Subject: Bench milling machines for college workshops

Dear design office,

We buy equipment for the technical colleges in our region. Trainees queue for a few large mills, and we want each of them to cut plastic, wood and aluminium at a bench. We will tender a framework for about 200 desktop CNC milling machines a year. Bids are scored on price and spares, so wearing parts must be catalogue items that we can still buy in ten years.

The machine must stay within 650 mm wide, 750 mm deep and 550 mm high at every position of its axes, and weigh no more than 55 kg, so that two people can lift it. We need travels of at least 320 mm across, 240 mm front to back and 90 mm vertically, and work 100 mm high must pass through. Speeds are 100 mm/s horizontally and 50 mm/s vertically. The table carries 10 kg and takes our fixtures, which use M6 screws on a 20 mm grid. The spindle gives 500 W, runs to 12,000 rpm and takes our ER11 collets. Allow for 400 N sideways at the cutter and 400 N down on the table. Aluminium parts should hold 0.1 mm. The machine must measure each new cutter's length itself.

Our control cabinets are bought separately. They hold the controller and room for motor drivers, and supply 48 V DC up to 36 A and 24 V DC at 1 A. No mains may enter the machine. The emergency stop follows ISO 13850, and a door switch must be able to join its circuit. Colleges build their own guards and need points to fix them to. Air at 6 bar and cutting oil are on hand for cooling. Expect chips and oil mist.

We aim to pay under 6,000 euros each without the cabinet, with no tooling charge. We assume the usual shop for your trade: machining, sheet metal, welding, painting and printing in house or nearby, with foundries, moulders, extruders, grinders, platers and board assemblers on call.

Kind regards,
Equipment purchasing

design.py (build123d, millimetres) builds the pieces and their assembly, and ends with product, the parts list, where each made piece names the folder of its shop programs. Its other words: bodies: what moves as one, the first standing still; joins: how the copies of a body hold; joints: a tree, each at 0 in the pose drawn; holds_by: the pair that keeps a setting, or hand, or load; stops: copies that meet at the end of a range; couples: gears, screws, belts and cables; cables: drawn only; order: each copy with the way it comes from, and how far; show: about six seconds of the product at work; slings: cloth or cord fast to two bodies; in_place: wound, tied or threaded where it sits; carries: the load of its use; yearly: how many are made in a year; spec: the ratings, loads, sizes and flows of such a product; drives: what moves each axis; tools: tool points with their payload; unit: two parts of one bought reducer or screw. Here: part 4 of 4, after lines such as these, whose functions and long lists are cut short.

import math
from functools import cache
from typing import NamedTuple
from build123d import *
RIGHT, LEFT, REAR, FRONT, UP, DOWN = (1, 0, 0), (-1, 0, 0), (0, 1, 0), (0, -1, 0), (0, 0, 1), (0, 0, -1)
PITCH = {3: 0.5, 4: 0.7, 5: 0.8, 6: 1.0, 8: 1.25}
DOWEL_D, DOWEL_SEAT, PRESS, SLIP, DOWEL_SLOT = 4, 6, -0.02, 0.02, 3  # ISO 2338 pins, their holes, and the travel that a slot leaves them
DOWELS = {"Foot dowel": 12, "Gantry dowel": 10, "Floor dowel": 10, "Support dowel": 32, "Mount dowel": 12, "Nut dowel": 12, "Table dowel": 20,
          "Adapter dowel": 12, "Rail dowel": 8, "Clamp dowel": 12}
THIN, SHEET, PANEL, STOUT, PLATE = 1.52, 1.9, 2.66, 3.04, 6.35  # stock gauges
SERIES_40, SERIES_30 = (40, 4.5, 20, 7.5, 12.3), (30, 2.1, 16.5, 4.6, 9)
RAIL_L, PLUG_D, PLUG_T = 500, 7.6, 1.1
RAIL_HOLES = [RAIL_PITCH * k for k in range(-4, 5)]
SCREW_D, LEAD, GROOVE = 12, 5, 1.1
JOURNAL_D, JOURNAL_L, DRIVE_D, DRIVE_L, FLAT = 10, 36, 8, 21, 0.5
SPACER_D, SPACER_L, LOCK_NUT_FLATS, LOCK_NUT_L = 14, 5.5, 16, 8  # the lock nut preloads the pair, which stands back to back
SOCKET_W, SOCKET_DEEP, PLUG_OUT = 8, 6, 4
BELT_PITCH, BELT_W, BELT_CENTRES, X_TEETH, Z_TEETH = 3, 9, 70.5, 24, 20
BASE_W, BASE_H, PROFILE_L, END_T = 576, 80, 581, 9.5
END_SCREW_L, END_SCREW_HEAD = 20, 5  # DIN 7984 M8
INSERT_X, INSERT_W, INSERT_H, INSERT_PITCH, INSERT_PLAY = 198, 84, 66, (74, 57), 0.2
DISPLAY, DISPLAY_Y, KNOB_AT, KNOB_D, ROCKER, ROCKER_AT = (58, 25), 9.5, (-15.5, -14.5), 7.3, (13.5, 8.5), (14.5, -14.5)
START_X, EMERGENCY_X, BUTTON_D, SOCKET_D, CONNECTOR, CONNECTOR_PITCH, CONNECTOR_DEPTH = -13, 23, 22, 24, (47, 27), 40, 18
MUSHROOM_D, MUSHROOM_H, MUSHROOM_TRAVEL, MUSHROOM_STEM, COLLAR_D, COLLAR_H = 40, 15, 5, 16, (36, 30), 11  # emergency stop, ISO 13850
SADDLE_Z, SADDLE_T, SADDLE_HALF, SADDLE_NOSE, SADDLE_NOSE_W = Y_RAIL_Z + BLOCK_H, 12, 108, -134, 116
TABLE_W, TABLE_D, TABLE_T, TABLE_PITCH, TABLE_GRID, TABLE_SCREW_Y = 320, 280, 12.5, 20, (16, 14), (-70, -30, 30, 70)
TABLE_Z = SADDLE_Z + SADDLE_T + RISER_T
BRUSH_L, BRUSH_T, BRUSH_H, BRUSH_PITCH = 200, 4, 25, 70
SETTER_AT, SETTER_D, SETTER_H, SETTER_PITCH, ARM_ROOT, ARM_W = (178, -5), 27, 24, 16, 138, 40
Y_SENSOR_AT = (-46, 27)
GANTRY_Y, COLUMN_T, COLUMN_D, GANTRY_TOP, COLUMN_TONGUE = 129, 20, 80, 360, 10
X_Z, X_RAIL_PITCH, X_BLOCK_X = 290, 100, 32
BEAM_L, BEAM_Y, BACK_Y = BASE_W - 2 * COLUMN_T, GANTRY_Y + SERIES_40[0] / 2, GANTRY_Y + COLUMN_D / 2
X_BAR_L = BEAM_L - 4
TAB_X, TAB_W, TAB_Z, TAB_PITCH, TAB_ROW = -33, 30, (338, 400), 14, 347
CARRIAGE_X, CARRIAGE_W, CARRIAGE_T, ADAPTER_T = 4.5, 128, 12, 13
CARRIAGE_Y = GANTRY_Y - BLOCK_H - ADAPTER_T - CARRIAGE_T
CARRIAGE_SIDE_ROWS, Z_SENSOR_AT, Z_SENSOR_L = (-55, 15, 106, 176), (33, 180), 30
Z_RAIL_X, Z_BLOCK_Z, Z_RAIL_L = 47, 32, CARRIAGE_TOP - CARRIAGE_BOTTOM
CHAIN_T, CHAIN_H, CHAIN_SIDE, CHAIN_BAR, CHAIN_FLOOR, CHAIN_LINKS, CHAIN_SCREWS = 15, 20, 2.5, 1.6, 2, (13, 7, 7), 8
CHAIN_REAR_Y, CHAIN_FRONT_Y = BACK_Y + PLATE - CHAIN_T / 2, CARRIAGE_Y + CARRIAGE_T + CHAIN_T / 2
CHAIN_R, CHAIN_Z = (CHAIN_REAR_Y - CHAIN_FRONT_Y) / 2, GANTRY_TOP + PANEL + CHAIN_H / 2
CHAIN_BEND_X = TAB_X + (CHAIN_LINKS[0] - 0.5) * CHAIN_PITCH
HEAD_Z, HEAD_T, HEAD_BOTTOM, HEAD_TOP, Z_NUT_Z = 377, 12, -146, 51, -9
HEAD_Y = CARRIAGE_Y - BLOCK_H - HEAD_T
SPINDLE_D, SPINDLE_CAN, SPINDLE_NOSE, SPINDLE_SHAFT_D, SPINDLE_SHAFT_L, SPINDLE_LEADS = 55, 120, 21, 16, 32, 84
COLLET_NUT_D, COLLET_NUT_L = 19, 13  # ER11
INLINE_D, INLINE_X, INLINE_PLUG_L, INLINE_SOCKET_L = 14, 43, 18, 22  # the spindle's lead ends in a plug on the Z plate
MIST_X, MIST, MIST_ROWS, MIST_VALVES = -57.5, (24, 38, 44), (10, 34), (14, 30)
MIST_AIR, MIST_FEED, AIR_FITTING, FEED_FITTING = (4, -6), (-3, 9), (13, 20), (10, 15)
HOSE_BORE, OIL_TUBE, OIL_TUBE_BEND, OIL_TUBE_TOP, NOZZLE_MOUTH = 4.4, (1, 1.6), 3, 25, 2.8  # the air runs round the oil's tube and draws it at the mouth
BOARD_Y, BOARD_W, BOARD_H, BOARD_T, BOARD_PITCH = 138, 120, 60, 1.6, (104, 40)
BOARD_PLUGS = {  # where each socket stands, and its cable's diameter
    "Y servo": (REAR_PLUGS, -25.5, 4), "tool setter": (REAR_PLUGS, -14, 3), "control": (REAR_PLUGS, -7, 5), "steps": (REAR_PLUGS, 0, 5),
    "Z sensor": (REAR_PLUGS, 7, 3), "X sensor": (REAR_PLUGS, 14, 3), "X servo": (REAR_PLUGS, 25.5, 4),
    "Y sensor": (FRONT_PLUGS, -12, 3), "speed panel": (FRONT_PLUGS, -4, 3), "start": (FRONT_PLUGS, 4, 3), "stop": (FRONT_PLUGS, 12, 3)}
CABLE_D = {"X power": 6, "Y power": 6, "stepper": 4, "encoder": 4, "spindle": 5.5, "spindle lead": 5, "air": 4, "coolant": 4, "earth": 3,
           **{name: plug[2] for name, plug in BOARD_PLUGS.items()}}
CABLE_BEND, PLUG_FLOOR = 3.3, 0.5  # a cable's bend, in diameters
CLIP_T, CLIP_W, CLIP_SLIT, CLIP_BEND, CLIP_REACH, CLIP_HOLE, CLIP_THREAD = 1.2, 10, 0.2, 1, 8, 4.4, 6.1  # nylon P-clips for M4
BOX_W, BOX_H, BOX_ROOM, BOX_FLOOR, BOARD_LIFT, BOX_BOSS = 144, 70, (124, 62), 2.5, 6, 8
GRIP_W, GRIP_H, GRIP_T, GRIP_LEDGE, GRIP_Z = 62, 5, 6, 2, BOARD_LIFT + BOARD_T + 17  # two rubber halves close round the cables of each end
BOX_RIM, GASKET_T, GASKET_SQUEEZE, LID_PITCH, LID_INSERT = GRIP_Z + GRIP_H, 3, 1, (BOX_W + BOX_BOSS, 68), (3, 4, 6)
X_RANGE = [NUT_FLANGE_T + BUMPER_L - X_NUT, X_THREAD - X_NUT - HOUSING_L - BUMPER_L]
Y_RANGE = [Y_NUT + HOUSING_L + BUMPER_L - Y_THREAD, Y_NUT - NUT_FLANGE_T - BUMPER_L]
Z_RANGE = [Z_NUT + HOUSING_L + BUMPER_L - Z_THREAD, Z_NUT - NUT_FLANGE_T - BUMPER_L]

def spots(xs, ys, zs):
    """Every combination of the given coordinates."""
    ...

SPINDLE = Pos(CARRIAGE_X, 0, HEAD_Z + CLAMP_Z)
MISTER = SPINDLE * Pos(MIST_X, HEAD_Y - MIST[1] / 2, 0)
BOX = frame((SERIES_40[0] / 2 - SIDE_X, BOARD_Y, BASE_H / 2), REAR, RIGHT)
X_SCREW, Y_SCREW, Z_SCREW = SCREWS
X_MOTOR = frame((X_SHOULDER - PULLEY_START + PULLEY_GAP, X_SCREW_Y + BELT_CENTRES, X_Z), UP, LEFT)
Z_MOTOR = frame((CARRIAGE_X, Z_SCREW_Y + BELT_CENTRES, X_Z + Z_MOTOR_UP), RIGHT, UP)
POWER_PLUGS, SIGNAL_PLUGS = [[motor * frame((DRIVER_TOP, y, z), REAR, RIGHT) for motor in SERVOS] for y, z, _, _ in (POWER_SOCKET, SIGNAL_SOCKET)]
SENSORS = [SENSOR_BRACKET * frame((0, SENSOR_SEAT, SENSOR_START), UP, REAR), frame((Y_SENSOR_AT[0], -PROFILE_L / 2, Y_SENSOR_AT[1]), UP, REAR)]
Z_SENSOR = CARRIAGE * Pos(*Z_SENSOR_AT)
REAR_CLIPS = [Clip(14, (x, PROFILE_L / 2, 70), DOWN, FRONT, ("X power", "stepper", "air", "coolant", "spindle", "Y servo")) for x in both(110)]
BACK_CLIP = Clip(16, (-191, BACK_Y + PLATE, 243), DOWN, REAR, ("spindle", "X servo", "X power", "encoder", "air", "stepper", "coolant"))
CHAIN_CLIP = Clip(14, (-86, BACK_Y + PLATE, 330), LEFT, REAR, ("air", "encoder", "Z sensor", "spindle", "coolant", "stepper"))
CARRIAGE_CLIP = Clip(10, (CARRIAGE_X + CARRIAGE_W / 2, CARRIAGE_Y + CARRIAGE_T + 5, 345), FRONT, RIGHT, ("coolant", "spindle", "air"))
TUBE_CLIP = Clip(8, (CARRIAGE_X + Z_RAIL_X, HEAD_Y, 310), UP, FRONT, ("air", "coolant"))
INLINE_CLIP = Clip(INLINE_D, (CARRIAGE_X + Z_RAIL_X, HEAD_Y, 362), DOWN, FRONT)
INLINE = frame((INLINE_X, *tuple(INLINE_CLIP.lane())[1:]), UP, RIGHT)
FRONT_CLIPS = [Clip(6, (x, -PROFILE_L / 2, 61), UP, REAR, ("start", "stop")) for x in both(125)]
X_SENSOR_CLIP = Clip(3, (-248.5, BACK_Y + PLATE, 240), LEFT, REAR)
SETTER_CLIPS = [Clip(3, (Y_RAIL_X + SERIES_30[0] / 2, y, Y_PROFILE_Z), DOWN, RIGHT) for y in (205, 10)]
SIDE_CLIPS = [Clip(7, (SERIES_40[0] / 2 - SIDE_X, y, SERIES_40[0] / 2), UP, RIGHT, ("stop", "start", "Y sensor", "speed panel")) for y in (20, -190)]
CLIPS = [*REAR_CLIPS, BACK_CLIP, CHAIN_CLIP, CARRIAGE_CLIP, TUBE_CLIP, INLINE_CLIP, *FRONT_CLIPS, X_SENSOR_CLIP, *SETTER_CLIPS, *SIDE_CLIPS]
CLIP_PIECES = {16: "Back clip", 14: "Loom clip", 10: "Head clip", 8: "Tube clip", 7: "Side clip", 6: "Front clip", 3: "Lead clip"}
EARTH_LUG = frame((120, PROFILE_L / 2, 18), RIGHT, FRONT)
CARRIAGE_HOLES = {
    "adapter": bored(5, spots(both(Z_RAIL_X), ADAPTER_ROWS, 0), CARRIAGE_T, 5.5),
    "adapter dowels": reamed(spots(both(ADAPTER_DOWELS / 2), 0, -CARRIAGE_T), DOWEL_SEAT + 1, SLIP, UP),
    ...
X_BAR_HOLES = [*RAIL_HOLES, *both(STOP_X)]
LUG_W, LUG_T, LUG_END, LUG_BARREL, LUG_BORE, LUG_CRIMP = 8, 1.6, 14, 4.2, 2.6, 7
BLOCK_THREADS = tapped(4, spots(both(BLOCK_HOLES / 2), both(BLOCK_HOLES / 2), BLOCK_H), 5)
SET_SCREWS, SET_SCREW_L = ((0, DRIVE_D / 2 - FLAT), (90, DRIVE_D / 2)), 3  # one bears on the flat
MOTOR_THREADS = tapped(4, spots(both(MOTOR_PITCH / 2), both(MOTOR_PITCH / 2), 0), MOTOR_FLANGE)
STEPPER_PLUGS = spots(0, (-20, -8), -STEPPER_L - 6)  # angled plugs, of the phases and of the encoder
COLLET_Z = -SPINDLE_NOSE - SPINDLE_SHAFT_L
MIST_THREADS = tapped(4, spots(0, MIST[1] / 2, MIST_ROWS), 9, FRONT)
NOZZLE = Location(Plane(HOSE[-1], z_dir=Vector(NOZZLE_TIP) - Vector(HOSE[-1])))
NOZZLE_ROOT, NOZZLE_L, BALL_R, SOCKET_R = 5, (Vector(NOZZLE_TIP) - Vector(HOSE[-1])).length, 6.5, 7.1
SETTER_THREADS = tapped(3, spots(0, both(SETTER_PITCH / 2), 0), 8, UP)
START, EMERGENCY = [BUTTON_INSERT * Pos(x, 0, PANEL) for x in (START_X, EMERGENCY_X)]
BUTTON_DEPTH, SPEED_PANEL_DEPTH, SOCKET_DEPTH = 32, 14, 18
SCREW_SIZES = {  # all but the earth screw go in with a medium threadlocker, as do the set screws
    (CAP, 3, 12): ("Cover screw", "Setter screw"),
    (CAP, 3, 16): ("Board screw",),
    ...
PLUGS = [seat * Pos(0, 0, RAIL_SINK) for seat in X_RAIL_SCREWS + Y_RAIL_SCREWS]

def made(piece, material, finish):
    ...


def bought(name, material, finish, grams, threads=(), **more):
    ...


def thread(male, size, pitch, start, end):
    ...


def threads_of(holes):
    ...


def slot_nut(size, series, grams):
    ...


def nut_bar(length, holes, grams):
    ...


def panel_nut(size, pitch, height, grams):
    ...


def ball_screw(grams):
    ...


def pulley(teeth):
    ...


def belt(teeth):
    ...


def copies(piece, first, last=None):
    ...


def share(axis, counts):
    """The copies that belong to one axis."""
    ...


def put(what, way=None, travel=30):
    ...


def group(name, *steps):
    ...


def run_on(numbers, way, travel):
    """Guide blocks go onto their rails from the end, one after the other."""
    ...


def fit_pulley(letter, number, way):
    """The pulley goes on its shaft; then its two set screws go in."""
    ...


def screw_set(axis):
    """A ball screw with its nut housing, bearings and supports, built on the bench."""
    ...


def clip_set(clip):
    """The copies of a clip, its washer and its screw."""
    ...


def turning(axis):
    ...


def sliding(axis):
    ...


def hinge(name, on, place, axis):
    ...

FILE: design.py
# ---------------------------------------------------------------- cable ways
def cable(name, finish, *legs):
    """A cable through corners, bent to over three diameters. A body's name stands before the corners that it carries."""
    d, corners, through = CABLE_D[name], [], []
    for leg in legs:
        body = leg if isinstance(leg, str) else body
        corners += [] if isinstance(leg, str) else [(body, Vector(leg[:3]), leg[3] if len(leg) > 3 else CABLE_BEND * d)]
    ways = [(b[1] - a[1]).normalized() for a, b in zip(corners, corners[1:])]
    through.append((corners[0][0], corners[0][1], ways[0]))
    for (body, at, radius), before, after in zip(corners[1:], ways, ways[1:]):
        half = math.radians(before.get_angle(after)) / 2
        reach, crown = radius * math.tan(half), (after - before) * radius * math.tan(half / 2) / (2 * math.cos(half))
        bend = [(at - before * reach, before), (at + crown, (before + after).normalized()), (at + after * reach, after)]
        for point, way in bend[::1 if half > 0.4 else 2] if reach > 0.6 else bend[1:2]:
            through += [(body, point, way)] if (point - through[-1][1]).length > 1 else []
    through = [*[point for point in through if (point[1] - corners[-1][1]).length > 1], (corners[-1][0], corners[-1][1], ways[-1])]
    return {"d": d, "finish": finish, "through": [[body, [round(v, 2) for v in at], [round(v, 3) for v in way]] for body, at, way in through]}


def from_board(name, finish, *legs):
    """A cable from a socket of the interface board, out of the box through its cord grip."""
    along, across, _ = BOARD_PLUGS[name]
    floor, out = BOARD_LIFT + BOARD_T + PLUG_FLOOR, math.copysign(BOX_W / 2 + BOX_BOSS, along)
    start = [BOX * Pos(at) for at in ((along, across, floor), (along, across, GRIP_Z), (out, across, GRIP_Z))]
    return cable(name, finish, "frame", *[tuple(place.position) for place in start], *legs)


def behind_servo(name):
    """From right to left through the rear clips; between them the cables lie side by side."""
    left, right = [clip.through(name, LEFT, 14, 14) for clip in REAR_CLIPS]
    return [*right, *spots((40, -40), PROFILE_L / 2 - 3.7, REAR_LANES[name]), *left]


def up_column(name):
    """The loom rises beside the left gusset to its clip on the back plate."""
    _, y, z = BACK_CLIP.lane(name)
    _, back, up = BACK_CLIP.lane(name) - BACK_CLIP.lane()
    return [(LOOM_X - up, 252 + back, 98 + back / 2), (LOOM_X - up, y, 165 + back / 2), (LOOM_X - up, y, z)]


def from_connector(name, finish, column, row, *legs):
    """A cable from the power connector, behind the Y servo and up the left column."""
    x, z, foot = INSERT_X + column, BASE_H / 2 + row, up_column(name)[0]
    return cable(name, finish, "frame", (x, CONNECTOR_Y, z), (x, 247, z), *behind_servo(name), (foot[0], foot[1] + 6, 58 + foot[0] - LOOM_X), *up_column(name), *legs)


def through_chain(name):
    """Up to the drag chain and along a lane of it. The chain's end links take a tie."""
    (out, up), (x, y, _), (_, low_y, low_z) = CHAIN_LANES[name], CHAIN_CLIP.lane(name), BACK_CLIP.lane(name)
    radius, z, rear = CHAIN_R + out, CHAIN_Z + up, CHAIN_REAR_Y + out
    return [(-165, low_y, low_z), (x, y, low_z), (x, y, z), (TAB_X - 22, rear, z), (CHAIN_BEND_X + radius, rear, z, radius),
            (CHAIN_BEND_X + radius, CHAIN_FRONT_Y - out, z, radius), "carriage"]


def down_to_head(name, turn, wide, top, rise, front):
    """Back over the chain, and in a loop that hangs beside the carriage, with slack for all of Z, to a point before the Z plate's face."""
    (out, up), rear = CHAIN_LANES[name], CARRIAGE_CLIP.lane(name)
    low = LOOP_Z + CARRIAGE_CLIP.lane().Y - rear.Y
    return [(turn, CHAIN_FRONT_Y - out, CHAIN_Z + up), (turn, *top), (wide, *top), (rear.X + 2, rear.Y - 2, 378), CARRIAGE_CLIP.through(name, DOWN)[0],
            (rear.X, rear.Y, low), "head", (rise, front.Y, low), (rise, front.Y, front.Z)]


def to_mister(name, row, turn, wide, y, z, port):
    """A tube from the power connector, behind the spindle and down into its fitting."""
    return from_connector(name, CLEAR, 15, row, *through_chain(name), *down_to_head(name, turn, wide, (y, LOOP_TOP), 77, TUBE_CLIP.lane(name)),
                          TUBE_CLIP.through(name, LEFT, after=10)[1], (20, HEAD_LANE, z), (-20, HEAD_LANE, z), (port.X, port.Y, z), tuple(port))


def to_stepper(name, turn, plug):
    (out, up), (x, y, z) = CHAIN_LANES[name], (Z_MOTOR * Pos(plug)).position
    return [*through_chain(name), (turn, CHAIN_FRONT_Y - out, CHAIN_Z + up), (x + 20, y, z), (x + 10, y, z)]


def to_front(name, finish, *legs):
    """A cable from the interface board along the left profile."""
    return from_board(name, finish, SIDE_CLIPS[0].through(name, FRONT)[0], SIDE_CLIPS[1].through(name, FRONT)[1], *legs)


def to_button(name, x):
    left, right = [clip.through(name, RIGHT) for clip in FRONT_CLIPS]
    return to_front(name, GREY, (-225, *left[0][1:]), right[1], (x - 22, -248, 52), (x, -248, BASE_H / 2), (x, BUTTON_DEPTH - PROFILE_L / 2 - END_T, BASE_H / 2))


def to_x_servo(name, plug, x, y):
    """Up between the back plate and the servo, aslant over the drive, and down into a plug."""
    (_, low_y, low_z), top = BACK_CLIP.lane(name), plug.Z + 3.4 * CABLE_D[name]
    return [(x, low_y, low_z), (x, y + 3, low_z + 30), (x, y, top), (plug.X, plug.Y, top), tuple(plug)]


REAR_LANES = {"Y servo": 41, "X power": 46.5, "tool setter": 51.5, "spindle": 56, "stepper": 61.5, "coolant": 66.5, "air": 71}
CHAIN_LANES = {"stepper": (-3.5, 4), "Z sensor": (-3.9, -0.2), "spindle": (-3.1, -4.6), "encoder": (1.5, 5.3), "coolant": (1.5, 1.1), "air": (1.7, -3)}  # outward, upward
CONNECTOR_Y, LOOM_X, LOOP_Z, LOOP_TOP, HEAD_LANE, SETTER_LOOP = PROFILE_L / 2 + END_T - CONNECTOR_DEPTH, -229, 228, 401.8, HEAD_Y - 5.1, (-135, 33)
(X_POWER, Y_POWER), (X_SIGNAL, Y_SIGNAL) = [[(plug * Pos(along, 0, PLUG_OUT)).position for plug in plugs] for plugs, along in ((POWER_PLUGS, 0), (SIGNAL_PLUGS, 8))]
INLINE_IN, INLINE_OUT = [(INLINE * Pos(0, 0, z)).position for z in (INLINE_SOCKET_L, -INLINE_PLUG_L)]
GROMMET = (SPINDLE * Pos(-SPINDLE_D / 2 - 2, -2, SPINDLE_LEADS)).position
AIR_PORT, COOLANT_PORT = (MISTER * Pos(*MIST_AIR, MIST[2] + AIR_FITTING[1])).position, (MISTER * Pos(*MIST_FEED, MIST[2] + FEED_FITTING[1])).position
EARTH_END, SETTER_LANE = (EARTH_LUG * Pos(LUG_END, 0, LUG_BARREL / 2)).position, SETTER_CLIPS[0].lane()
GREY, RUBBER, CLEAR = "grey plastic", "black rubber", "clear"

# ---------------------------------------------------------------- materials and bought units
AL, PROFILE, AL_SHEET, MILD, DC01, C45 = "aluminium 6061-T6", "aluminium 6063-T6", "aluminium 5052-H32", "mild steel S235", "steel DC01", "steel C45"
WHITE, BLACK, BRIGHT = "#e6e6e4 paint", "black paint", "aluminium"
BALL_SCREW, GUIDE = "ball screw and nut 12 x 5, rolled C7, ends machined, 8 kN", "profile rail carriage 15, standard, 11.4 kN"
SERVO, STEPPER = "servo motor NEMA 23 with drive and encoder, 48 V 400 W, 1.27 N m, 3000 rpm", "closed-loop stepper motor NEMA 23, 1.9 N m, 3 A, with encoder"
SPINDLE_UNIT, MIST_UNIT = "brushless spindle motor 55 mm, 48 V 500 W, 12000 rpm, ER11", "siphon mist cooler with two needle valves and jointed hose"
EMERGENCY_STOP = "emergency stop button 22 mm, 40 mm head, latching, twist release, 2 NC direct opening, 24 V 2 A, sealed back with lead, IP65"
INLINE_CONNECTOR = "inline connector 14 mm, 3 poles and screen, 25 A, keyed, IP67"
PUSH_BUTTON, ANGULAR = "flush push button 22 mm, 24 V 2 A, changeover, sealed back with lead, IP65", "angular contact ball bearing 7000, 10 x 26 x 8, sealed"
DEEP_GROOVE = "deep-groove ball bearing 608-2RS, 8 x 22 x 7, sealed"
NUT_HOUSINGS = ("X nut housing-1", "Nut housing-1", "Z nut housing-1")
MISTER_COPIES = ["Mist block-1", *copies("Needle valve", 1, 2), "Air fitting-1", "Coolant fitting-1", "Hose nipple-1", "Coolant hose-1", "Nozzle-1", "Oil tube-1"]
DOWEL_HOSTS = {"Foot dowel": ("Left column-1", "Right column-1"), "Gantry dowel": copies("Side profile", 1, 2),
               **{pin: [host] * 2 for host, pins in {"Floor plate-1": ("Floor dowel", "Support dowel", "Mount dowel"), "Saddle-1": ("Nut dowel", "Table dowel"),
                                                     "Adapter plate-1": ("Adapter dowel",), "Carriage-1": ("Rail dowel",), "Z plate-1": ("Clamp dowel",)}.items()
                  for pin in pins}}
BLACK_SCREWS = ("Gusset screw", "Bracket screw", "Mount screw", "Motor screw", "Y motor screw", "Cover screw", "Support screw", "Front support screw", "Stop screw",
                "Z rail screw", "Chain tab screw", "Chain end screw")
MADE = {
    (PROFILE, BRIGHT): ("Side profile", "Y profile", "Beam"),
    (AL, BRIGHT): ("Front plate", "Rear plate", "Support riser", "Gusset", "Nut housing", "X nut housing", "Z nut housing", "Saddle", "Table riser", "Table",
                   "Setter arm", "Adapter plate", "Z plate", "Clamp body", "Clamp cap"),
    (AL, WHITE): ("Left column", "Right column", "Column foot", "Knee brace"), (AL, BLACK): ("Y motor mount",),
    (AL_SHEET, BRIGHT): ("Display insert", "Button insert", "Power insert", "Signal insert", "Box lid"), (AL_SHEET, WHITE): ("Top cover",),
    (MILD, WHITE): ("Back plate",), (MILD, "zinc steel"): ("Floor plate",),
    (DC01, WHITE): ("Gusset cover", "Shelf", "Chain tab"), (DC01, BLACK): ("Motor bracket", "Sensor bracket"), (DC01, "zinc steel"): ("Home flag", "X target", "Z flag"),
    (C45, "blackened steel"): ("Fixed housing", "Floating housing", "Bearing cover", "Spacer ring"),
    ("PA12", "black plastic"): ("Rail stop", "Board box"), ("rubber NBR", RUBBER): ("Rear cord grip", "Front cord grip"), ("foam", "black foam"): ("Lid gasket",),
    ("FR4", "green plastic"): ("Interface board",)}

product = {
    "name": "Desktop CNC mill",
    "yearly": 200,
    "pieces": {
        **{name: entry for kind, names in MADE.items() for piece in names for name, entry in made(piece, *kind).items()},
        **{piece: {"bought": f"{standard} M{size}x{length}", "finish": "blackened steel" if piece in BLACK_SCREWS else "zinc steel"}
           for (standard, size, length), pieces in SCREW_SIZES.items() for piece in pieces},
        "Set screw": {"bought": f"ISO4026 M3x{SET_SCREW_L}", "finish": "blackened steel"},
        "Carriage": {"folder": "carriage", "material": AL, "finish": BRIGHT, "threads": threads_of(CARRIAGE_HOLES["sensor"])},
        "End screw": bought(f"low-head socket cap screw DIN 7984 M8x{END_SCREW_L}, 8.8", "steel", "blackened steel", 11, [thread(True, 8, PITCH[8], 0, -END_SCREW_L)]),
        **{pin: {"bought": f"ISO2338 {DOWEL_D}x{length}"} for pin, length in DOWELS.items()},
        **dict.fromkeys(("Board nut", "Top nut"), slot_nut(3, SERIES_40, 15.3)), **dict.fromkeys(("Shelf nut", "Side clip nut"), slot_nut(4, SERIES_40, 15)),
        **dict.fromkeys(("Back nut", "Knee nut"), slot_nut(5, SERIES_40, 14.6)), "Gusset nut": slot_nut(6, SERIES_40, 14),
        "Lead clip nut": slot_nut(4, SERIES_30, 13), "Floor nut": slot_nut(5, SERIES_30, 12.6),
        "X rail nut": nut_bar(X_BAR_L, X_BAR_HOLES, 250), "Y rail nut": nut_bar(RAIL_L, RAIL_HOLES, 235),
        "Clip washer": {"bought": "ISO7089 M4"}, "Earth washer": {"bought": "ISO7089 M4"}, "Earth spring washer": {"bought": "DIN137 M4"},
        "Connector nut": {"bought": "ISO10511 M3"},
        **{piece: bought(f"nylon P-clip {bore} mm, {CLIP_W} wide, M4, black", "PA6", "black plastic", round(0.35 + 0.05 * bore, 2), flexible=True)
           for bore, piece in CLIP_PIECES.items()},
        "Earth lug": bought("bare ring terminal 2.5 mm2, M4", "copper, tinned", "tin", 1.2),
        "Lid insert": {"bought": f"INSERT M{LID_INSERT[0]}x{LID_INSERT[2]}"},
        "Setter grommet": bought("rubber cable bush 3 x 5", "rubber", "black rubber", 0.15),
        "Rail": bought(f"profile rail 15, {RAIL_L} long", "bearing steel", "ground steel", 725),
        "Z rail": bought(f"profile rail 15, {Z_RAIL_L} long", "bearing steel", "ground steel", 375),
        "Rail plug": bought("cap C4 for a profile rail's screw hole", "PA6", "#3f8a4a plastic", 0.06),
        "Guide block": bought(GUIDE, "bearing steel", "#8c8aa0 paint", 160, threads_of(BLOCK_THREADS)),
        "Block caps": bought(GUIDE, "acetal (POM)", "#2a7a44 plastic", 14),
        "Block seals": bought(GUIDE, "TPE", "#b3261e plastic", 4),
        "X ball screw": ball_screw(385), "Y ball screw": ball_screw(300), "Z ball screw": ball_screw(170),
        "Ball nut": bought(BALL_SCREW, "bearing steel", "grey steel", 130),
        "Bumper": bought("polyurethane buffer ring, push-in, for a hole of 24, bore 15", "TPU", "black plastic", 3.6),
        "End bumper": bought("polyurethane buffer bush, push-in, flange 30 x 8, bore 15", "TPU", "light grey plastic", 6),
        "Fixed bearing inner": bought(ANGULAR, "bearing steel", "ground steel", 6), "Fixed bearing outer": bought(ANGULAR, "bearing steel", "ground steel", 14),
        "Floating bearing inner": bought(DEEP_GROOVE, "bearing steel", "ground steel", 4), "Floating bearing outer": bought(DEEP_GROOVE, "bearing steel", "ground steel", 8),
        "Lock nut": bought("bearing lock nut M10x1 with set screw and brass pad", "steel C45", "blackened steel", 10, [thread(False, JOURNAL_D, 1, 0, LOCK_NUT_L)]),
        "Circlip": bought("shaft circlip DIN 471 8 x 0.8, groove 7.6 x 0.9", "spring steel", "blackened steel", 0.24, flexible=True),
        "Servo flange": bought(SERVO, "aluminium", "aluminium", 85, threads_of(MOTOR_THREADS)),
        "Servo body": bought(SERVO, "steel", BLACK, 1450), "Servo shaft": bought(SERVO, "steel", "bright steel", 14),
        "Servo power plug": bought("sealed plug, 2 poles 25 A, keyed, latching", "PA6", "black plastic", 4),
        "Servo signal plug": bought("sealed plug, 7 poles 3 A, keyed, latching", "PA6", "black plastic", 4),
        "Stepper flange": bought(STEPPER, "aluminium", BLACK, 85, threads_of(MOTOR_THREADS)),

        "Stepper body": bought(STEPPER, "steel", BLACK, 1000), "Stepper shaft": bought(STEPPER, "steel", "bright steel", 11),
        "X pulley": pulley(X_TEETH), "Z pulley": pulley(Z_TEETH), "X belt": belt(X_TEETH), "Z belt": belt(Z_TEETH),
        "Coupling": bought("clamp coupling 25 x 30, bores 8 and 8, 5 N m", "aluminium", "aluminium", 32),
        "Spindle motor": bought(SPINDLE_UNIT, "steel", BLACK, 900), "Spindle nose": bought(SPINDLE_UNIT, "aluminium", "aluminium", 140),
        "Spindle shaft": bought(SPINDLE_UNIT, "steel", "bright steel", 85, [thread(True, 14, 0.75, COLLET_Z, COLLET_Z - 8)]),
        "Spindle plug": bought(INLINE_CONNECTOR, "PA6", "black plastic", 6), "Spindle socket": bought(INLINE_CONNECTOR, "PA6", "black plastic", 7),
        "Collet": bought("collet ER11, 3.175", "spring steel", "bright steel", 7),
        "Collet nut": bought("collet nut ER11 A, M14x0.75", "steel", "bright steel", 15, [thread(False, 14, 0.75, COLLET_Z, COLLET_Z - 8)]),
        "Mist block": bought(MIST_UNIT, "aluminium", "aluminium", 100, threads_of(MIST_THREADS)),
        "Needle valve": bought(MIST_UNIT, "brass", "brass", 12), "Hose nipple": bought(MIST_UNIT, "brass", "brass", 8),
        "Nozzle": bought(MIST_UNIT, "brass", "brass", 18), "Oil tube": bought(MIST_UNIT, "PTFE", "white plastic", 0.5),
        "Air fitting": bought(MIST_UNIT, "brass", "nickel", 14), "Coolant fitting": bought(MIST_UNIT, "brass", "nickel", 6),
        "Coolant hose": bought(MIST_UNIT, "acetal (POM)", "#141a55 plastic", 12),
        "Drag chain": bought(f"cable drag chain {CHAIN_T} x {CHAIN_H}, {sum(CHAIN_LINKS)} links with end brackets", "PA6", "black plastic", 60),
        "Strip brush": bought(f"strip brush {BRUSH_L} x {BRUSH_H}", "PA6", "black plastic", 18),
        "Home sensor": bought("inductive proximity sensor 18 x 18 x 36, top sensing, 8 mm, 24 V, NPN, normally closed", "ABS", "#2f6b32 plastic", 20),
        "Z sensor": bought("inductive proximity sensor M8x1, flush, 3 mm, 24 V, NPN, normally closed", "brass", "nickel", 9, [thread(True, 8, 1, 0, -Z_SENSOR_L)]),
        "Z sensor nut": panel_nut(8, 1, 4, 3),
        "Tool setter": bought("tool length sensor, 24 V, normally closed", "stainless steel", "stainless steel", 60, threads_of(SETTER_THREADS)),
        "Speed panel": bought("spindle speed panel with display, potentiometer and switch, 24 V", "ABS", "#9a9c9e plastic", 40,
                              [thread(True, 7, 0.75, (*KNOB_AT, 0), (*KNOB_AT, PANEL + 3))]),
        "Speed panel nut": panel_nut(7, 0.75, 2, 0.8),
        "Button body": bought(PUSH_BUTTON, "stainless steel", "stainless steel", 30, [thread(True, BUTTON_D, 1, 0, -16)]),
        "Button face": bought(PUSH_BUTTON, "stainless steel", "stainless steel", 4),
        "Emergency stop body": bought(EMERGENCY_STOP, "PA6", "#e8c51c plastic", 35, [thread(True, BUTTON_D, 1, 0, -16)]),
        "Emergency stop head": bought(EMERGENCY_STOP, "PA6", "#c0281e plastic", 14),
        "Button nut": panel_nut(BUTTON_D, 1, 3, 4),
        "Power connector": bought("panel connector, 24 contacts 16 A and 2 fluid ports, keyed, potted back", "PA6", "#8a8c8e plastic", 35),
        "Signal socket": bought("circular panel socket 24 mm, 26 contacts 3 A, keyed, potted back", "zinc", "nickel", 30, [thread(True, SOCKET_D, 1, 0, -SOCKET_DEPTH)]),
        "Signal socket nut": panel_nut(SOCKET_D, 1, 3, 4.5)},
    "bodies": {
        "frame": ["Side profile-1"],
        "table": [*sliding(1), "Saddle-1", *copies("Saddle screw", 1, 16), *copies("Y nut screw", 1, 4), *copies("Nut dowel", 1, 2), *copies("Strip brush", 1, 2),
                  *copies("Brush screw", 1, 4), "Home flag-1",
                  *copies("Flag screw", 1, 2), *copies("Table dowel", 1, 2), *copies("Table riser", 1, 2), "Table-1", *copies("Table screw", 1, 8), "Setter arm-1",
                  *copies("Arm screw", 1, 2), "Tool setter-1", "Setter grommet-1", *copies("Setter screw", 1, 2)],
        "carriage": [*sliding(0), "Adapter plate-1", *copies("Carriage screw", 1, 16), *copies("X nut screw", 1, 4), *copies("Adapter dowel", 1, 2),
                     "Carriage-1", *copies("Adapter screw", 1, 8), *copies("Rail dowel", 1, 2), *copies("Z rail", 1, 2),
                     "X target-1", *copies("Target screw", 1, 2), *clip_set(CARRIAGE_CLIP), *copies("Z rail screw", 1, 10), *copies("Support screw", 7, 12),
                     *share(2, {"Fixed housing": 1, "Fixed bearing outer": 2, "Bearing cover": 1, "Cover screw": 4, "Bumper": 1, "Floating housing": 1,
                                "Floating bearing outer": 1}), "Motor bracket-2", *copies("Bracket screw", 5, 8), *copies("Motor screw", 5, 8),
                     "Stepper flange-1", "Stepper body-1", "Z belt-1", "Z sensor-1", "Z sensor nut-1", *copies("Chain end screw", 1, 2)],
        "head": [*sliding(2), "Z flag-1", *copies("Z flag screw", 1, 2), *clip_set(TUBE_CLIP), *clip_set(INLINE_CLIP),
                 "Z plate-1", *copies("Z plate screw", 1, 20), *copies("Clamp dowel", 1, 2), "Clamp body-1",
                 *copies("Clamp body screw", 1, 4), "Clamp cap-1", *copies("Clamp screw", 1, 4), "Spindle motor-1", "Spindle nose-1", "Spindle plug-1", "Spindle socket-1",
                 *MISTER_COPIES, *copies("Mist screw", 1, 2)],
        "emergency stop": ["Emergency stop head-1"],
        "spindle": ["Spindle shaft-1", "Collet-1", "Collet nut-1"],
        "X screw": [*turning(0), "X pulley-1", *copies("Set screw", 1, 2)], "X rotor": ["Servo shaft-1", "X pulley-2", *copies("Set screw", 3, 4)],
        "Y screw": [*turning(1), "Coupling-1", "Servo shaft-2"],
        "Z screw": [*turning(2), "Z pulley-1", *copies("Set screw", 5, 6)], "Z rotor": ["Stepper shaft-1", "Z pulley-2", *copies("Set screw", 7, 8)]},
    "joins": [
        *[[plug, f"Rail-{k // len(RAIL_HOLES) + 1}", "press"] for k, plug in enumerate(copies("Rail plug", 1, len(PLUGS)))],
        *[join for n, housing in enumerate(NUT_HOUSINGS, 1) for join in ([f"Bumper-{n}", f"Fixed housing-{n}", "press"], [f"End bumper-{n}", housing, "press"])],
        *[[f"Floating bearing inner-{k + 1}", f"{letter} ball screw-1", "press"] for k, letter in enumerate("XYZ")],
        *[[f"Circlip-{k + 1}", f"{letter} ball screw-1", "snap"] for k, letter in enumerate("XYZ")],
        *[[f"{pin}-{n}", host, "press"] for pin, hosts in DOWEL_HOSTS.items() for n, host in enumerate(hosts, 1)],
        *[[bush, "Board box-1", "press"] for bush in copies("Lid insert", 1, 4)],
        *[[f"Servo {kind} plug-{n}", f"Servo body-{n}", "press"] for kind in ("power", "signal") for n in (1, 2)],
        ["Spindle socket-1", clip_set(INLINE_CLIP)[0], "clamp"], ["Lid gasket-1", "Board box-1", "glue"],  # the gasket is self-adhesive
        ["Coupling-1", "Y ball screw-1", "clamp"], ["Coupling-1", "Servo shaft-2", "clamp"], ["Spindle motor-1", "Clamp cap-1", "clamp"],
        ["Setter grommet-1", "Setter arm-1", "press"]],
    "joints": [  # the ranges run from buffer to buffer; the home sensors switch 6 (X), 3 (Y) and 4 (Z) before the left, front and top ones
        {"name": "Y", "type": "slide", "on": "frame", "moves": "table", "at": [0, 0, SADDLE_Z], "axis": list(REAR), "range": Y_RANGE},
        {"name": "X", "type": "slide", "on": "frame", "moves": "carriage", "at": [CARRIAGE_X, GANTRY_Y, X_Z], "axis": list(RIGHT), "range": X_RANGE},
        {"name": "Z", "type": "slide", "on": "carriage", "moves": "head", "at": [CARRIAGE_X, CARRIAGE_Y, HEAD_Z], "axis": list(UP), "range": Z_RANGE},
        hinge("spindle", "head", SPINDLE, DOWN), hinge("X screw", "frame", X_SCREW, RIGHT), hinge("X rotor", "frame", X_MOTOR, RIGHT),
        hinge("Y screw", "frame", Y_SCREW, REAR), hinge("Z screw", "carriage", Z_SCREW, UP), hinge("Z rotor", "carriage", Z_MOTOR, UP),
        {"name": "emergency stop", "type": "slide", "on": "frame", "moves": "emergency stop", "at": list(EMERGENCY.position), "axis": list(REAR),
         "range": [0, MUSHROOM_TRAVEL], "holds_by": ["Emergency stop body-1", "Emergency stop head-1"]}],
    "stops": [
        *[{"joint": joint, "at": at, "between": [f"Ball nut-{n}", f"Bumper-{n}"]} for n, (joint, at) in enumerate(zip("XYZ", (X_RANGE[0], Y_RANGE[1], Z_RANGE[1])), 1)],
        *[{"joint": joint, "at": at, "between": [f"End bumper-{n}", f"Floating housing-{n}"]}
          for n, (joint, at) in enumerate(zip("XYZ", (X_RANGE[1], Y_RANGE[0], Z_RANGE[0])), 1)],
        *[{"joint": "emergency stop", "at": at, "between": ["Emergency stop head-1", "Emergency stop body-1"]} for at in (0, MUSHROOM_TRAVEL)]],
    "couples": [
        *[{"follows": f"{letter} screw", "drive": letter, "ratio": -360 / LEAD, "between": [f"{letter} ball screw-1", f"Ball nut-{k + 1}"], "unit": True} for k,
          letter in enumerate("XYZ")],
        *[{"follows": f"{letter} rotor", "drive": f"{letter} screw", "between": [f"{letter} pulley-2", f"{letter} pulley-1"], "belt": f"{letter} belt-1"}
          for letter in "XZ"]],
    "slings": [["Drag chain-1", "frame", "carriage"]],
    # thrust = torque x 2 pi x 0.9 / lead; on X and Z the drivers' current limits hold it to what the belts carry (100 and 80 N of pull)
    "drives": [
        {"joint": "X", "by": ["Servo body-1", "Servo shaft-1"], "rated": 1000, "peak": 1300, "speed": 100},
        {"joint": "Y", "by": ["Servo body-2", "Servo shaft-2"], "rated": 1400, "peak": 2800, "speed": 100},
        {"joint": "Z", "by": ["Stepper body-1", "Stepper shaft-1"], "rated": 600, "peak": 850, "speed": 50},
        {"joint": "spindle", "by": ["Spindle motor-1", "Spindle shaft-1"], "rated": 0.4, "peak": 0.55, "speed": 72000}],
    "tools": [{"on": "Collet nut-1", "at": list((SPINDLE * Pos(0, 0, COLLET_Z - COLLET_NUT_L)).position), "payload_kg": 0.1},
              {"on": "Table-1", "at": [0, 0, TABLE_Z + TABLE_T], "payload_kg": 10}],
    "carries": [{"on": ["Table-1"], "newtons": 100}],
    # The controller, the supplies, the fuses, the contactor and the drivers of Z and the spindle stand in a cabinet of their own; no mains enters.
    # 48 V, 36 A (33 A drawn with every motor at its peak), from the cabinet's supply through its contactor, by the power connector (20 of its 24 contacts of 16 A):
    #   X servo and Y servo, drives and encoders built in, 0.127 N m/A, X limited to 9 A and Y to 20 A, fused at 10 and 15 A slow:
    #     a cable 2 x 1.5 mm2 each, two contacts a pole, to the drive's 2-pole socket
    #   Z stepper, from a closed-loop driver set to 1.2 A a phase (0.76 N m): an FEP cable 4 x 0.34 mm2, through the chain
    #   spindle, 12.5 A rated and 17.2 A at its peak, from a 20 A sensorless driver: a screened FEP cable 3 x 1.5 mm2, two contacts a phase,
    #     through the chain to the plug on the Z plate; its fan sits on its shaft
    #   earth: a lead of 2.5 mm2 to a screw of its own in the bare rear plate; the screen, on a contact of its own, earths the spindle's can
    # 24 V, 1 A, from the cabinet's logic supply, and all signals, by the signal socket (13 control, 7 steps, 6 encoder; the screens on its shell):
    #   Z encoder, 5 V from its driver: a screened cable of 3 pairs 0.08 mm2, through the chain on the far side from the spindle's
    #   the control cable feeds the interface board, fused there at 1 A, and so the loads below
    #   X, Y and Z home sensors and the tool setter, 15 mA each, to four optocouplers: a cable 3 x 0.14 mm2 each; all are normally closed,
    #     so a broken lead stops the axis; the controller's soft limits, set from home, guard the far ends
    #   step, direction and an alarm of each servo, from the steps cable through the board: a cable 4 x 0.14 mm2 each, to the drive's 7-pole socket;
    #     each alarm has its own line and conducts while its drive is sound
    #   speed panel, 30 mA: a cable 4 x 0.14 mm2; start button: 3 x 0.14 mm2; emergency stop: 4 x 0.14 mm2
    #   the start button empties a capacitor into the board's relay, which latches and feeds the contactor's coil (0.2 A): a stuck button starts nothing
    #   the emergency stop latches; one contact, behind the cabinet's terminals for a door switch, drops the relay, the other opens the coil's return,
    #     and either cuts all drives; a fifth optocoupler tells the controller, which then waits for a new command
    # Air and coolant come by the power connector's two ports and 4 mm tubes; the air's jet draws the oil from an open bottle.
    "cables": [
        cable("Y power", RUBBER, "frame", (INSERT_X + 16, CONNECTOR_Y, 33), (INSERT_X + 16, 240, 33), (150, 240, Y_POWER.Z), (125, Y_POWER.Y, Y_POWER.Z), tuple(Y_POWER)),
        cable("earth", "#b9c832 plastic", "frame", (INSERT_X - 8, CONNECTOR_Y, 30), (INSERT_X - 8, 268, 30), (INSERT_X - 32, 268, 18),
              (EARTH_END.X + 14, EARTH_END.Y, EARTH_END.Z), tuple(EARTH_END)),
        from_connector("X power", RUBBER, 0, -7, *to_x_servo("X power", X_POWER, -155, 179)),
        from_connector("stepper", RUBBER, -16, -1, *to_stepper("stepper", 44, STEPPER_PLUGS[1])),
        cable("encoder", GREY, "frame", (-INSERT_X, CONNECTOR_Y, 48), (-INSERT_X, 264, 48), (-215, 256, 72), *up_column("encoder"), *to_stepper("encoder", 43, STEPPER_PLUGS[0])),
        from_connector("spindle", GREY, -16, 7, *through_chain("spindle"), *down_to_head("spindle", 29.5, 92, (101.5, 404.5), 84, INLINE_IN), tuple(INLINE_IN)),
        cable("spindle lead", GREY, "head", tuple(INLINE_OUT), (17, HEAD_LANE, INLINE_OUT.Z), (-20, HEAD_LANE, INLINE_OUT.Z), (-50, HEAD_LANE, GROMMET.Z + 5),
              (-50, GROMMET.Y, GROMMET.Z), tuple(GROMMET)),
        to_mister("air", 4.5, 26, 80, 90.6, 328.5, AIR_PORT), to_mister("coolant", 0, 31, 83, 94.4, 323.5, COOLANT_PORT),
        *[from_board(plug, GREY, (-INSERT_X, 255, BASE_H / 2 + z), (-INSERT_X, CONNECTOR_Y, BASE_H / 2 + z)) for plug, z in (("control", -3.5), ("steps", 2.5))],
        from_board("Y servo", GREY, (-215, 245, 20), (-165, 255, 36), *behind_servo("Y servo")[:2:-1], (64.5, PROFILE_L / 2 - 3.7, REAR_LANES["Y servo"]),
                   (64.5, Y_SIGNAL.Y, Y_SIGNAL.Z), tuple(Y_SIGNAL)),
        from_board("X servo", GREY, (-230, 252, 65.5), *up_column("X servo"), *to_x_servo("X servo", X_SIGNAL, -140, 182)),
        from_board("X sensor", RUBBER, (-244, 236, 54), (-246, 236, 95), (-246, 188, 150), *X_SENSOR_CLIP.through("X sensor", UP, after=8), (-258, 182, 271),
                   (-258, 128, 271), (-258, 116.6, X_Z), (SENSORS[0].position.X, 116.6, X_Z)),
        from_board("Z sensor", RUBBER, (LOOM_X, 250, 47), *up_column("Z sensor"), *through_chain("Z sensor"), (38, CHAIN_FRONT_Y + 3.9, CHAIN_Z - 0.2), (38, 122, 370),
                   (58, 122, 380), (58, 118, 470), (Z_SENSOR.position.X, 118, 470), (Z_SENSOR.position.X, Z_SENSOR.position.Y + Z_SENSOR_L, 470)),
        from_board("tool setter", RUBBER, (-220, 240, 26), (-165, 250, 42), *behind_servo("tool setter")[:0:-1], (130, *tuple(REAR_CLIPS[1].lane())[1:]),
                   (130, 262, 20), SETTER_CLIPS[0].through("tool setter", FRONT, 20)[0], SETTER_CLIPS[1].through("tool setter", FRONT)[1],
                   (SETTER_LANE.X, SETTER_LOOP[0], SETTER_LANE.Z, SETTER_LOOP[1]),  # a loop that rolls as the table moves
                   "table", (SETTER_AT[0], SETTER_LOOP[0], 30, SETTER_LOOP[1]), (*SETTER_AT, 55), (*SETTER_AT, TABLE_Z)),
        to_front("Y sensor", RUBBER, (-225, -283, 3.5), (Y_SENSOR_AT[0], -283, 3.5), (Y_SENSOR_AT[0], -283, Y_SENSOR_AT[1])),
        to_front("speed panel", GREY, (-INSERT_X, -260, 32), (-INSERT_X, PANEL + SPEED_PANEL_DEPTH - PROFILE_L / 2 - END_T, 32)),
        *[to_button(name, INSERT_X + x) for name, x in (("start", START_X), ("stop", EMERGENCY_X))]],
    "order": [
        # base and Y axis
        put("Floor plate-1"), put(copies("Floor dowel", 1, 2) + copies("Mount dowel", 1, 2), UP), put(copies("Y profile", 1, 2), UP),
        put(copies("Floor nut", 1, 8) + copies("Lead clip nut", 1, 2), REAR, 290), put(copies("Floor screw", 1, 8), DOWN, 15),
        put(copies("Y rail nut", 1, 2), REAR, 545), put(copies("Rail", 3, 4), UP), put(copies("Y rail screw", 1, 18), UP), put(copies("Rail plug", 19, 36), UP, 5),
        *run_on((5, 6, 7, 8), REAR, 360),
        put("Y motor mount-1", UP, 80), put(copies("Mount screw", 1, 4), UP, 15), put(["Servo flange-2", "Servo body-2", "Servo shaft-2"], REAR, 40),
        put(copies("Y motor screw", 1, 4), FRONT, 20),
        put("Coupling-1", FRONT), put("Support riser-1", UP), *screw_set(1), {"put": ["@Y screw set"], "path": [[0, -20, 0], [0, 0, 60]]},
        put(copies("Support dowel", 1, 2), DOWN, 35), put(copies("Riser screw", 1, 4), UP, 55),
        group("front", put("Front plate-1"), put(["Display insert-1", "Button insert-1"], FRONT), put(copies("Insert screw", 1, 8), FRONT),
              put("Speed panel-1", REAR), put("Speed panel nut-1", FRONT),
              put(["Button body-1", "Button face-1"], FRONT, 40), put(["Emergency stop body-1", "Emergency stop head-1"], FRONT, 40),
              put(copies("Button nut", 1, 2), REAR, 35), put("Home sensor-2", REAR), put(copies("Y sensor screw", 1, 2), REAR)),
        put("@front", FRONT, 40), put(copies("End screw", 11, 12), FRONT), put(copies("Front support screw", 1, 4), REAR),
        group("box", put("Board box-1"), put(copies("Lid insert", 1, 4), RIGHT), put(["Rear cord grip-1", "Front cord grip-1"], RIGHT)),
        group("left side", put("Side profile-1"), put(copies("Side clip nut", 1, 2), FRONT, 330), put(copies("Board nut", 1, 4), REAR, 215),
              put("@box", RIGHT), put("Interface board-1", RIGHT, 35), put(copies("Board screw", 1, 4), RIGHT, 45)),
        put("@left side", REAR), put("Side profile-2", REAR), put(copies("End screw", 7, 10), FRONT), put(copies("Gusset nut", 1, 8), REAR, 275),
        group("rear", put("Rear plate-1"), put(["Power insert-1", "Signal insert-1"], REAR), put(copies("Insert screw", 9, 16), REAR),
              put(["Power connector-1", "Signal socket-1"], REAR),
              put(copies("Connector screw", 1, 2), REAR), put([*copies("Connector nut", 1, 2), "Signal socket nut-1", "Earth lug-1"], FRONT),
              put("Earth washer-1", FRONT), put("Earth spring washer-1", FRONT), put("Earth screw-1", FRONT)),
        put("@rear", REAR), put(copies("End screw", 1, 6), REAR),
        # table
        group("saddle", put("Saddle-1"), put(copies("Table dowel", 1, 2), UP), put(copies("Nut dowel", 1, 2), DOWN), put("Strip brush-1", LEFT), put("Strip brush-2", RIGHT),
              put(copies("Brush screw", 1, 2), LEFT), put(copies("Brush screw", 3, 4), RIGHT),
              put("Home flag-1", DOWN), put(copies("Flag screw", 1, 2), DOWN)),
        put("@saddle", UP, 40), put(copies("Saddle screw", 1, 16) + copies("Y nut screw", 1, 4), UP), put(copies("Flange screw", 7, 12), REAR),
        put(copies("Table riser", 1, 2), UP),
        group("table top", put("Setter arm-1"), put("Setter grommet-1", DOWN), put("Tool setter-1", UP), put(copies("Setter screw", 1, 2), DOWN),
              put("Table-1", UP, 40), put(copies("Arm screw", 1, 2), DOWN)),
        put("@table top", UP), put(copies("Table screw", 1, 8), UP, 35),
        # gantry and X axis
        group("right column", put("Right column-1"), put("Foot dowel-2", LEFT), put("Column foot-2", LEFT), put(copies("Foot screw", 5, 8), RIGHT)),
        group("gantry", put("Left column-1"), put("Foot dowel-1", RIGHT), put("Column foot-1", RIGHT), put(copies("Foot screw", 1, 4), LEFT),
              put(copies("Beam", 1, 2), RIGHT), put(copies("Beam screw", 1, 2), LEFT, 40),
              put(copies("X rail nut", 1, 2) + copies("Back nut", 1, 6) + copies("Top nut", 1, 4) + copies("Shelf nut", 1, 2) + copies("Knee nut", 1, 2), RIGHT, BEAM_L),
              put(copies("Rail", 1, 2), FRONT), put(copies("X rail screw", 1, 18), FRONT), put(copies("Rail plug", 1, 18), FRONT, 5),
              *run_on((1, 2, 3, 4), RIGHT, 320),
              put(copies("Rail stop", 1, 4), FRONT), put(copies("Stop screw", 1, 4), FRONT), put("@right column", RIGHT, 40),
              put(copies("Beam screw", 3, 4), RIGHT, 40),
              put("Back plate-1", REAR), put(copies("Back screw", 1, 12), REAR), put("Shelf-1", DOWN), put(copies("Shelf screw", 1, 2), DOWN),
              put(copies("Knee brace", 1, 2), REAR, 45), put("Knee screw-3", RIGHT), put("Knee screw-4", LEFT), put(copies("Knee screw", 1, 2), DOWN)),
        put(copies("Gantry dowel", 1, 2), UP), put("@gantry", UP),
        put(["Gusset-1", "Gusset-4"], FRONT), put(["Gusset-2", "Gusset-3"], REAR), put(copies("Gusset screw", 9, 16), UP, 20),
        put(copies("Gusset screw", 1, 2) + copies("Gusset screw", 7, 8), FRONT, 20), put(copies("Gusset screw", 3, 6), REAR, 20),
        put("Gusset cover-1", RIGHT, 40), put("Gusset cover-2", LEFT, 40), put(copies("Gusset cover screw", 1, 2), RIGHT),
        put(copies("Gusset cover screw", 3, 4), LEFT),
        *screw_set(0), put("@X screw set", FRONT, 90), put(copies("Support screw", 1, 6), FRONT, 40), put("Home sensor-1", FRONT),
        put(copies("X sensor screw", 1, 2), FRONT),
        put("Motor bracket-1", REAR), put(copies("Bracket screw", 1, 4), REAR, 15), put(["Servo flange-1", "Servo body-1", "Servo shaft-1"], RIGHT, 60),
        put(copies("Motor screw", 1, 4), LEFT),
        *fit_pulley("X", 2, LEFT), {"put": ["X belt-1"], "in_place": "threaded"},
        put("Top cover-1", UP), put(copies("Top corner screw", 1, 4) + copies("Top screw", 1, 4), UP),
        # carriage and Z axis
        group("adapter", put("Adapter plate-1"), put(copies("Adapter dowel", 1, 2), FRONT), put("X target-1", REAR), put(copies("Target screw", 1, 2), REAR, 15)),
        put("@adapter", FRONT, 40), put(copies("Carriage screw", 1, 16) + copies("X nut screw", 1, 4), FRONT),
        {"put": copies("Flange screw", 1, 6), "path": [[-75, 0, 0], [0, -90, 0]]},
        group("Z drive", put("Carriage-1"), put(copies("Rail dowel", 1, 2), FRONT), put("Motor bracket-2", REAR), put(copies("Bracket screw", 5, 8), REAR, 15),
              put(["Stepper flange-1", "Stepper body-1", "Stepper shaft-1"], DOWN, 22),
              put(copies("Motor screw", 5, 8), UP), *fit_pulley("Z", 2, UP), put("Z sensor-1", FRONT, 35), put("Z sensor nut-1", REAR, 20)),
        put("@Z drive", FRONT, 100), put(copies("Adapter screw", 1, 8), FRONT),
        put(copies("Z rail", 1, 2), FRONT), put(copies("Z rail screw", 1, 10), FRONT),
        *screw_set(2), put("@Z screw set", FRONT, 60), put(copies("Support screw", 7, 12), FRONT, 40), {"put": ["Z belt-1"], "in_place": "threaded"},
        *run_on((9, 10, 11, 12), UP, 170),
        group("chain", put("Chain tab-1"), put("Drag chain-1", FRONT), put(copies("Chain tab screw", 1, 2), FRONT, 8)),
        {"put": ["@chain"], "path": [[0, 5, 0], [120, 0, 0]]}, put(copies("Tab screw", 1, 2), REAR), put(copies("Chain end screw", 1, 2), REAR, 12),
        # head
        group("mister", put(MISTER_COPIES)),
        group("Z slide", put("Z plate-1"), put(copies("Clamp dowel", 1, 2), FRONT), put("Clamp body-1", FRONT), put(copies("Clamp body screw", 1, 4), REAR),
              put("@mister", LEFT, 40), put(copies("Mist screw", 1, 2), REAR)),
        put("@Z slide", FRONT), put(copies("Z plate screw", 17, 20), FRONT), put(copies("Z plate screw", 1, 16), FRONT),
        put(["Spindle motor-1", "Spindle nose-1", "Spindle shaft-1"], FRONT, 40),
        put("Clamp cap-1", FRONT), put(copies("Clamp screw", 1, 4), FRONT, 35), put("Collet-1", DOWN, 20), put("Collet nut-1", DOWN, 15),
        # the cables are laid and plugged in; then the clips close round them, and the board's box is shut
        *[put(copy, clip.normal, 15) for clip in CLIPS if clip != INLINE_CLIP for copy in clip_set(clip)],
        put(clip_set(INLINE_CLIP)[0], FRONT, 15), put(["Spindle plug-1", "Spindle socket-1"], RIGHT, 50), *[put(copy, FRONT, 15) for copy in clip_set(INLINE_CLIP)[1:]],
        put(["Servo power plug-1", "Servo signal plug-1"], UP, 10), put(["Servo power plug-2", "Servo signal plug-2"], RIGHT, 10),
        put(["Rear cord grip-2", "Front cord grip-2"], RIGHT, 10), put("Lid gasket-1", RIGHT, 10), put("Box lid-1", RIGHT, 10), put(copies("Lid screw", 1, 4), RIGHT, 10)],
    "show": [
        {"move": {"X": 173.5, "Y": 5, "Z": 20}, "seconds": 1.2}, {"move": {"Z": -40}, "seconds": 0.6}, {"move": {"Z": 20}, "seconds": 0.5},
        {"move": {"X": -120, "Y": 100, "spindle": 720}, "seconds": 1.4}, {"move": {"Z": -65, "spindle": 1440}, "seconds": 0.7},
        {"move": {"X": 110, "spindle": 3600}, "seconds": 1.2, "steady": True}, {"move": {"Y": -100, "spindle": 5760}, "seconds": 1.1, "steady": True},
        {"move": {"X": 0, "Y": 0, "Z": 0, "spindle": 6480}, "seconds": 0.9}],
    "spec": {"grams": 42000,
             "volts": 48, "watts": 1700,
             "flows": [{"of": fluid, "bar": bar, "in": list(port - (0, 0, 3)), "out": list((MISTER * NOZZLE * Pos(aside, 0, NOZZLE_L - 2)).position), "bore": bore}
                       for fluid, bar, port, aside, bore in (("air", 6, AIR_PORT, (OIL_TUBE[1] + NOZZLE_MOUTH) / 4, 0.5), ("cutting oil", 0, COOLANT_PORT, 0, 0.8))],
             "loads": [{"on": "Collet nut-1", "newtons": 400, "way": list(RIGHT)}, {"on": "Table-1", "newtons": 400, "way": list(DOWN)}]},
}
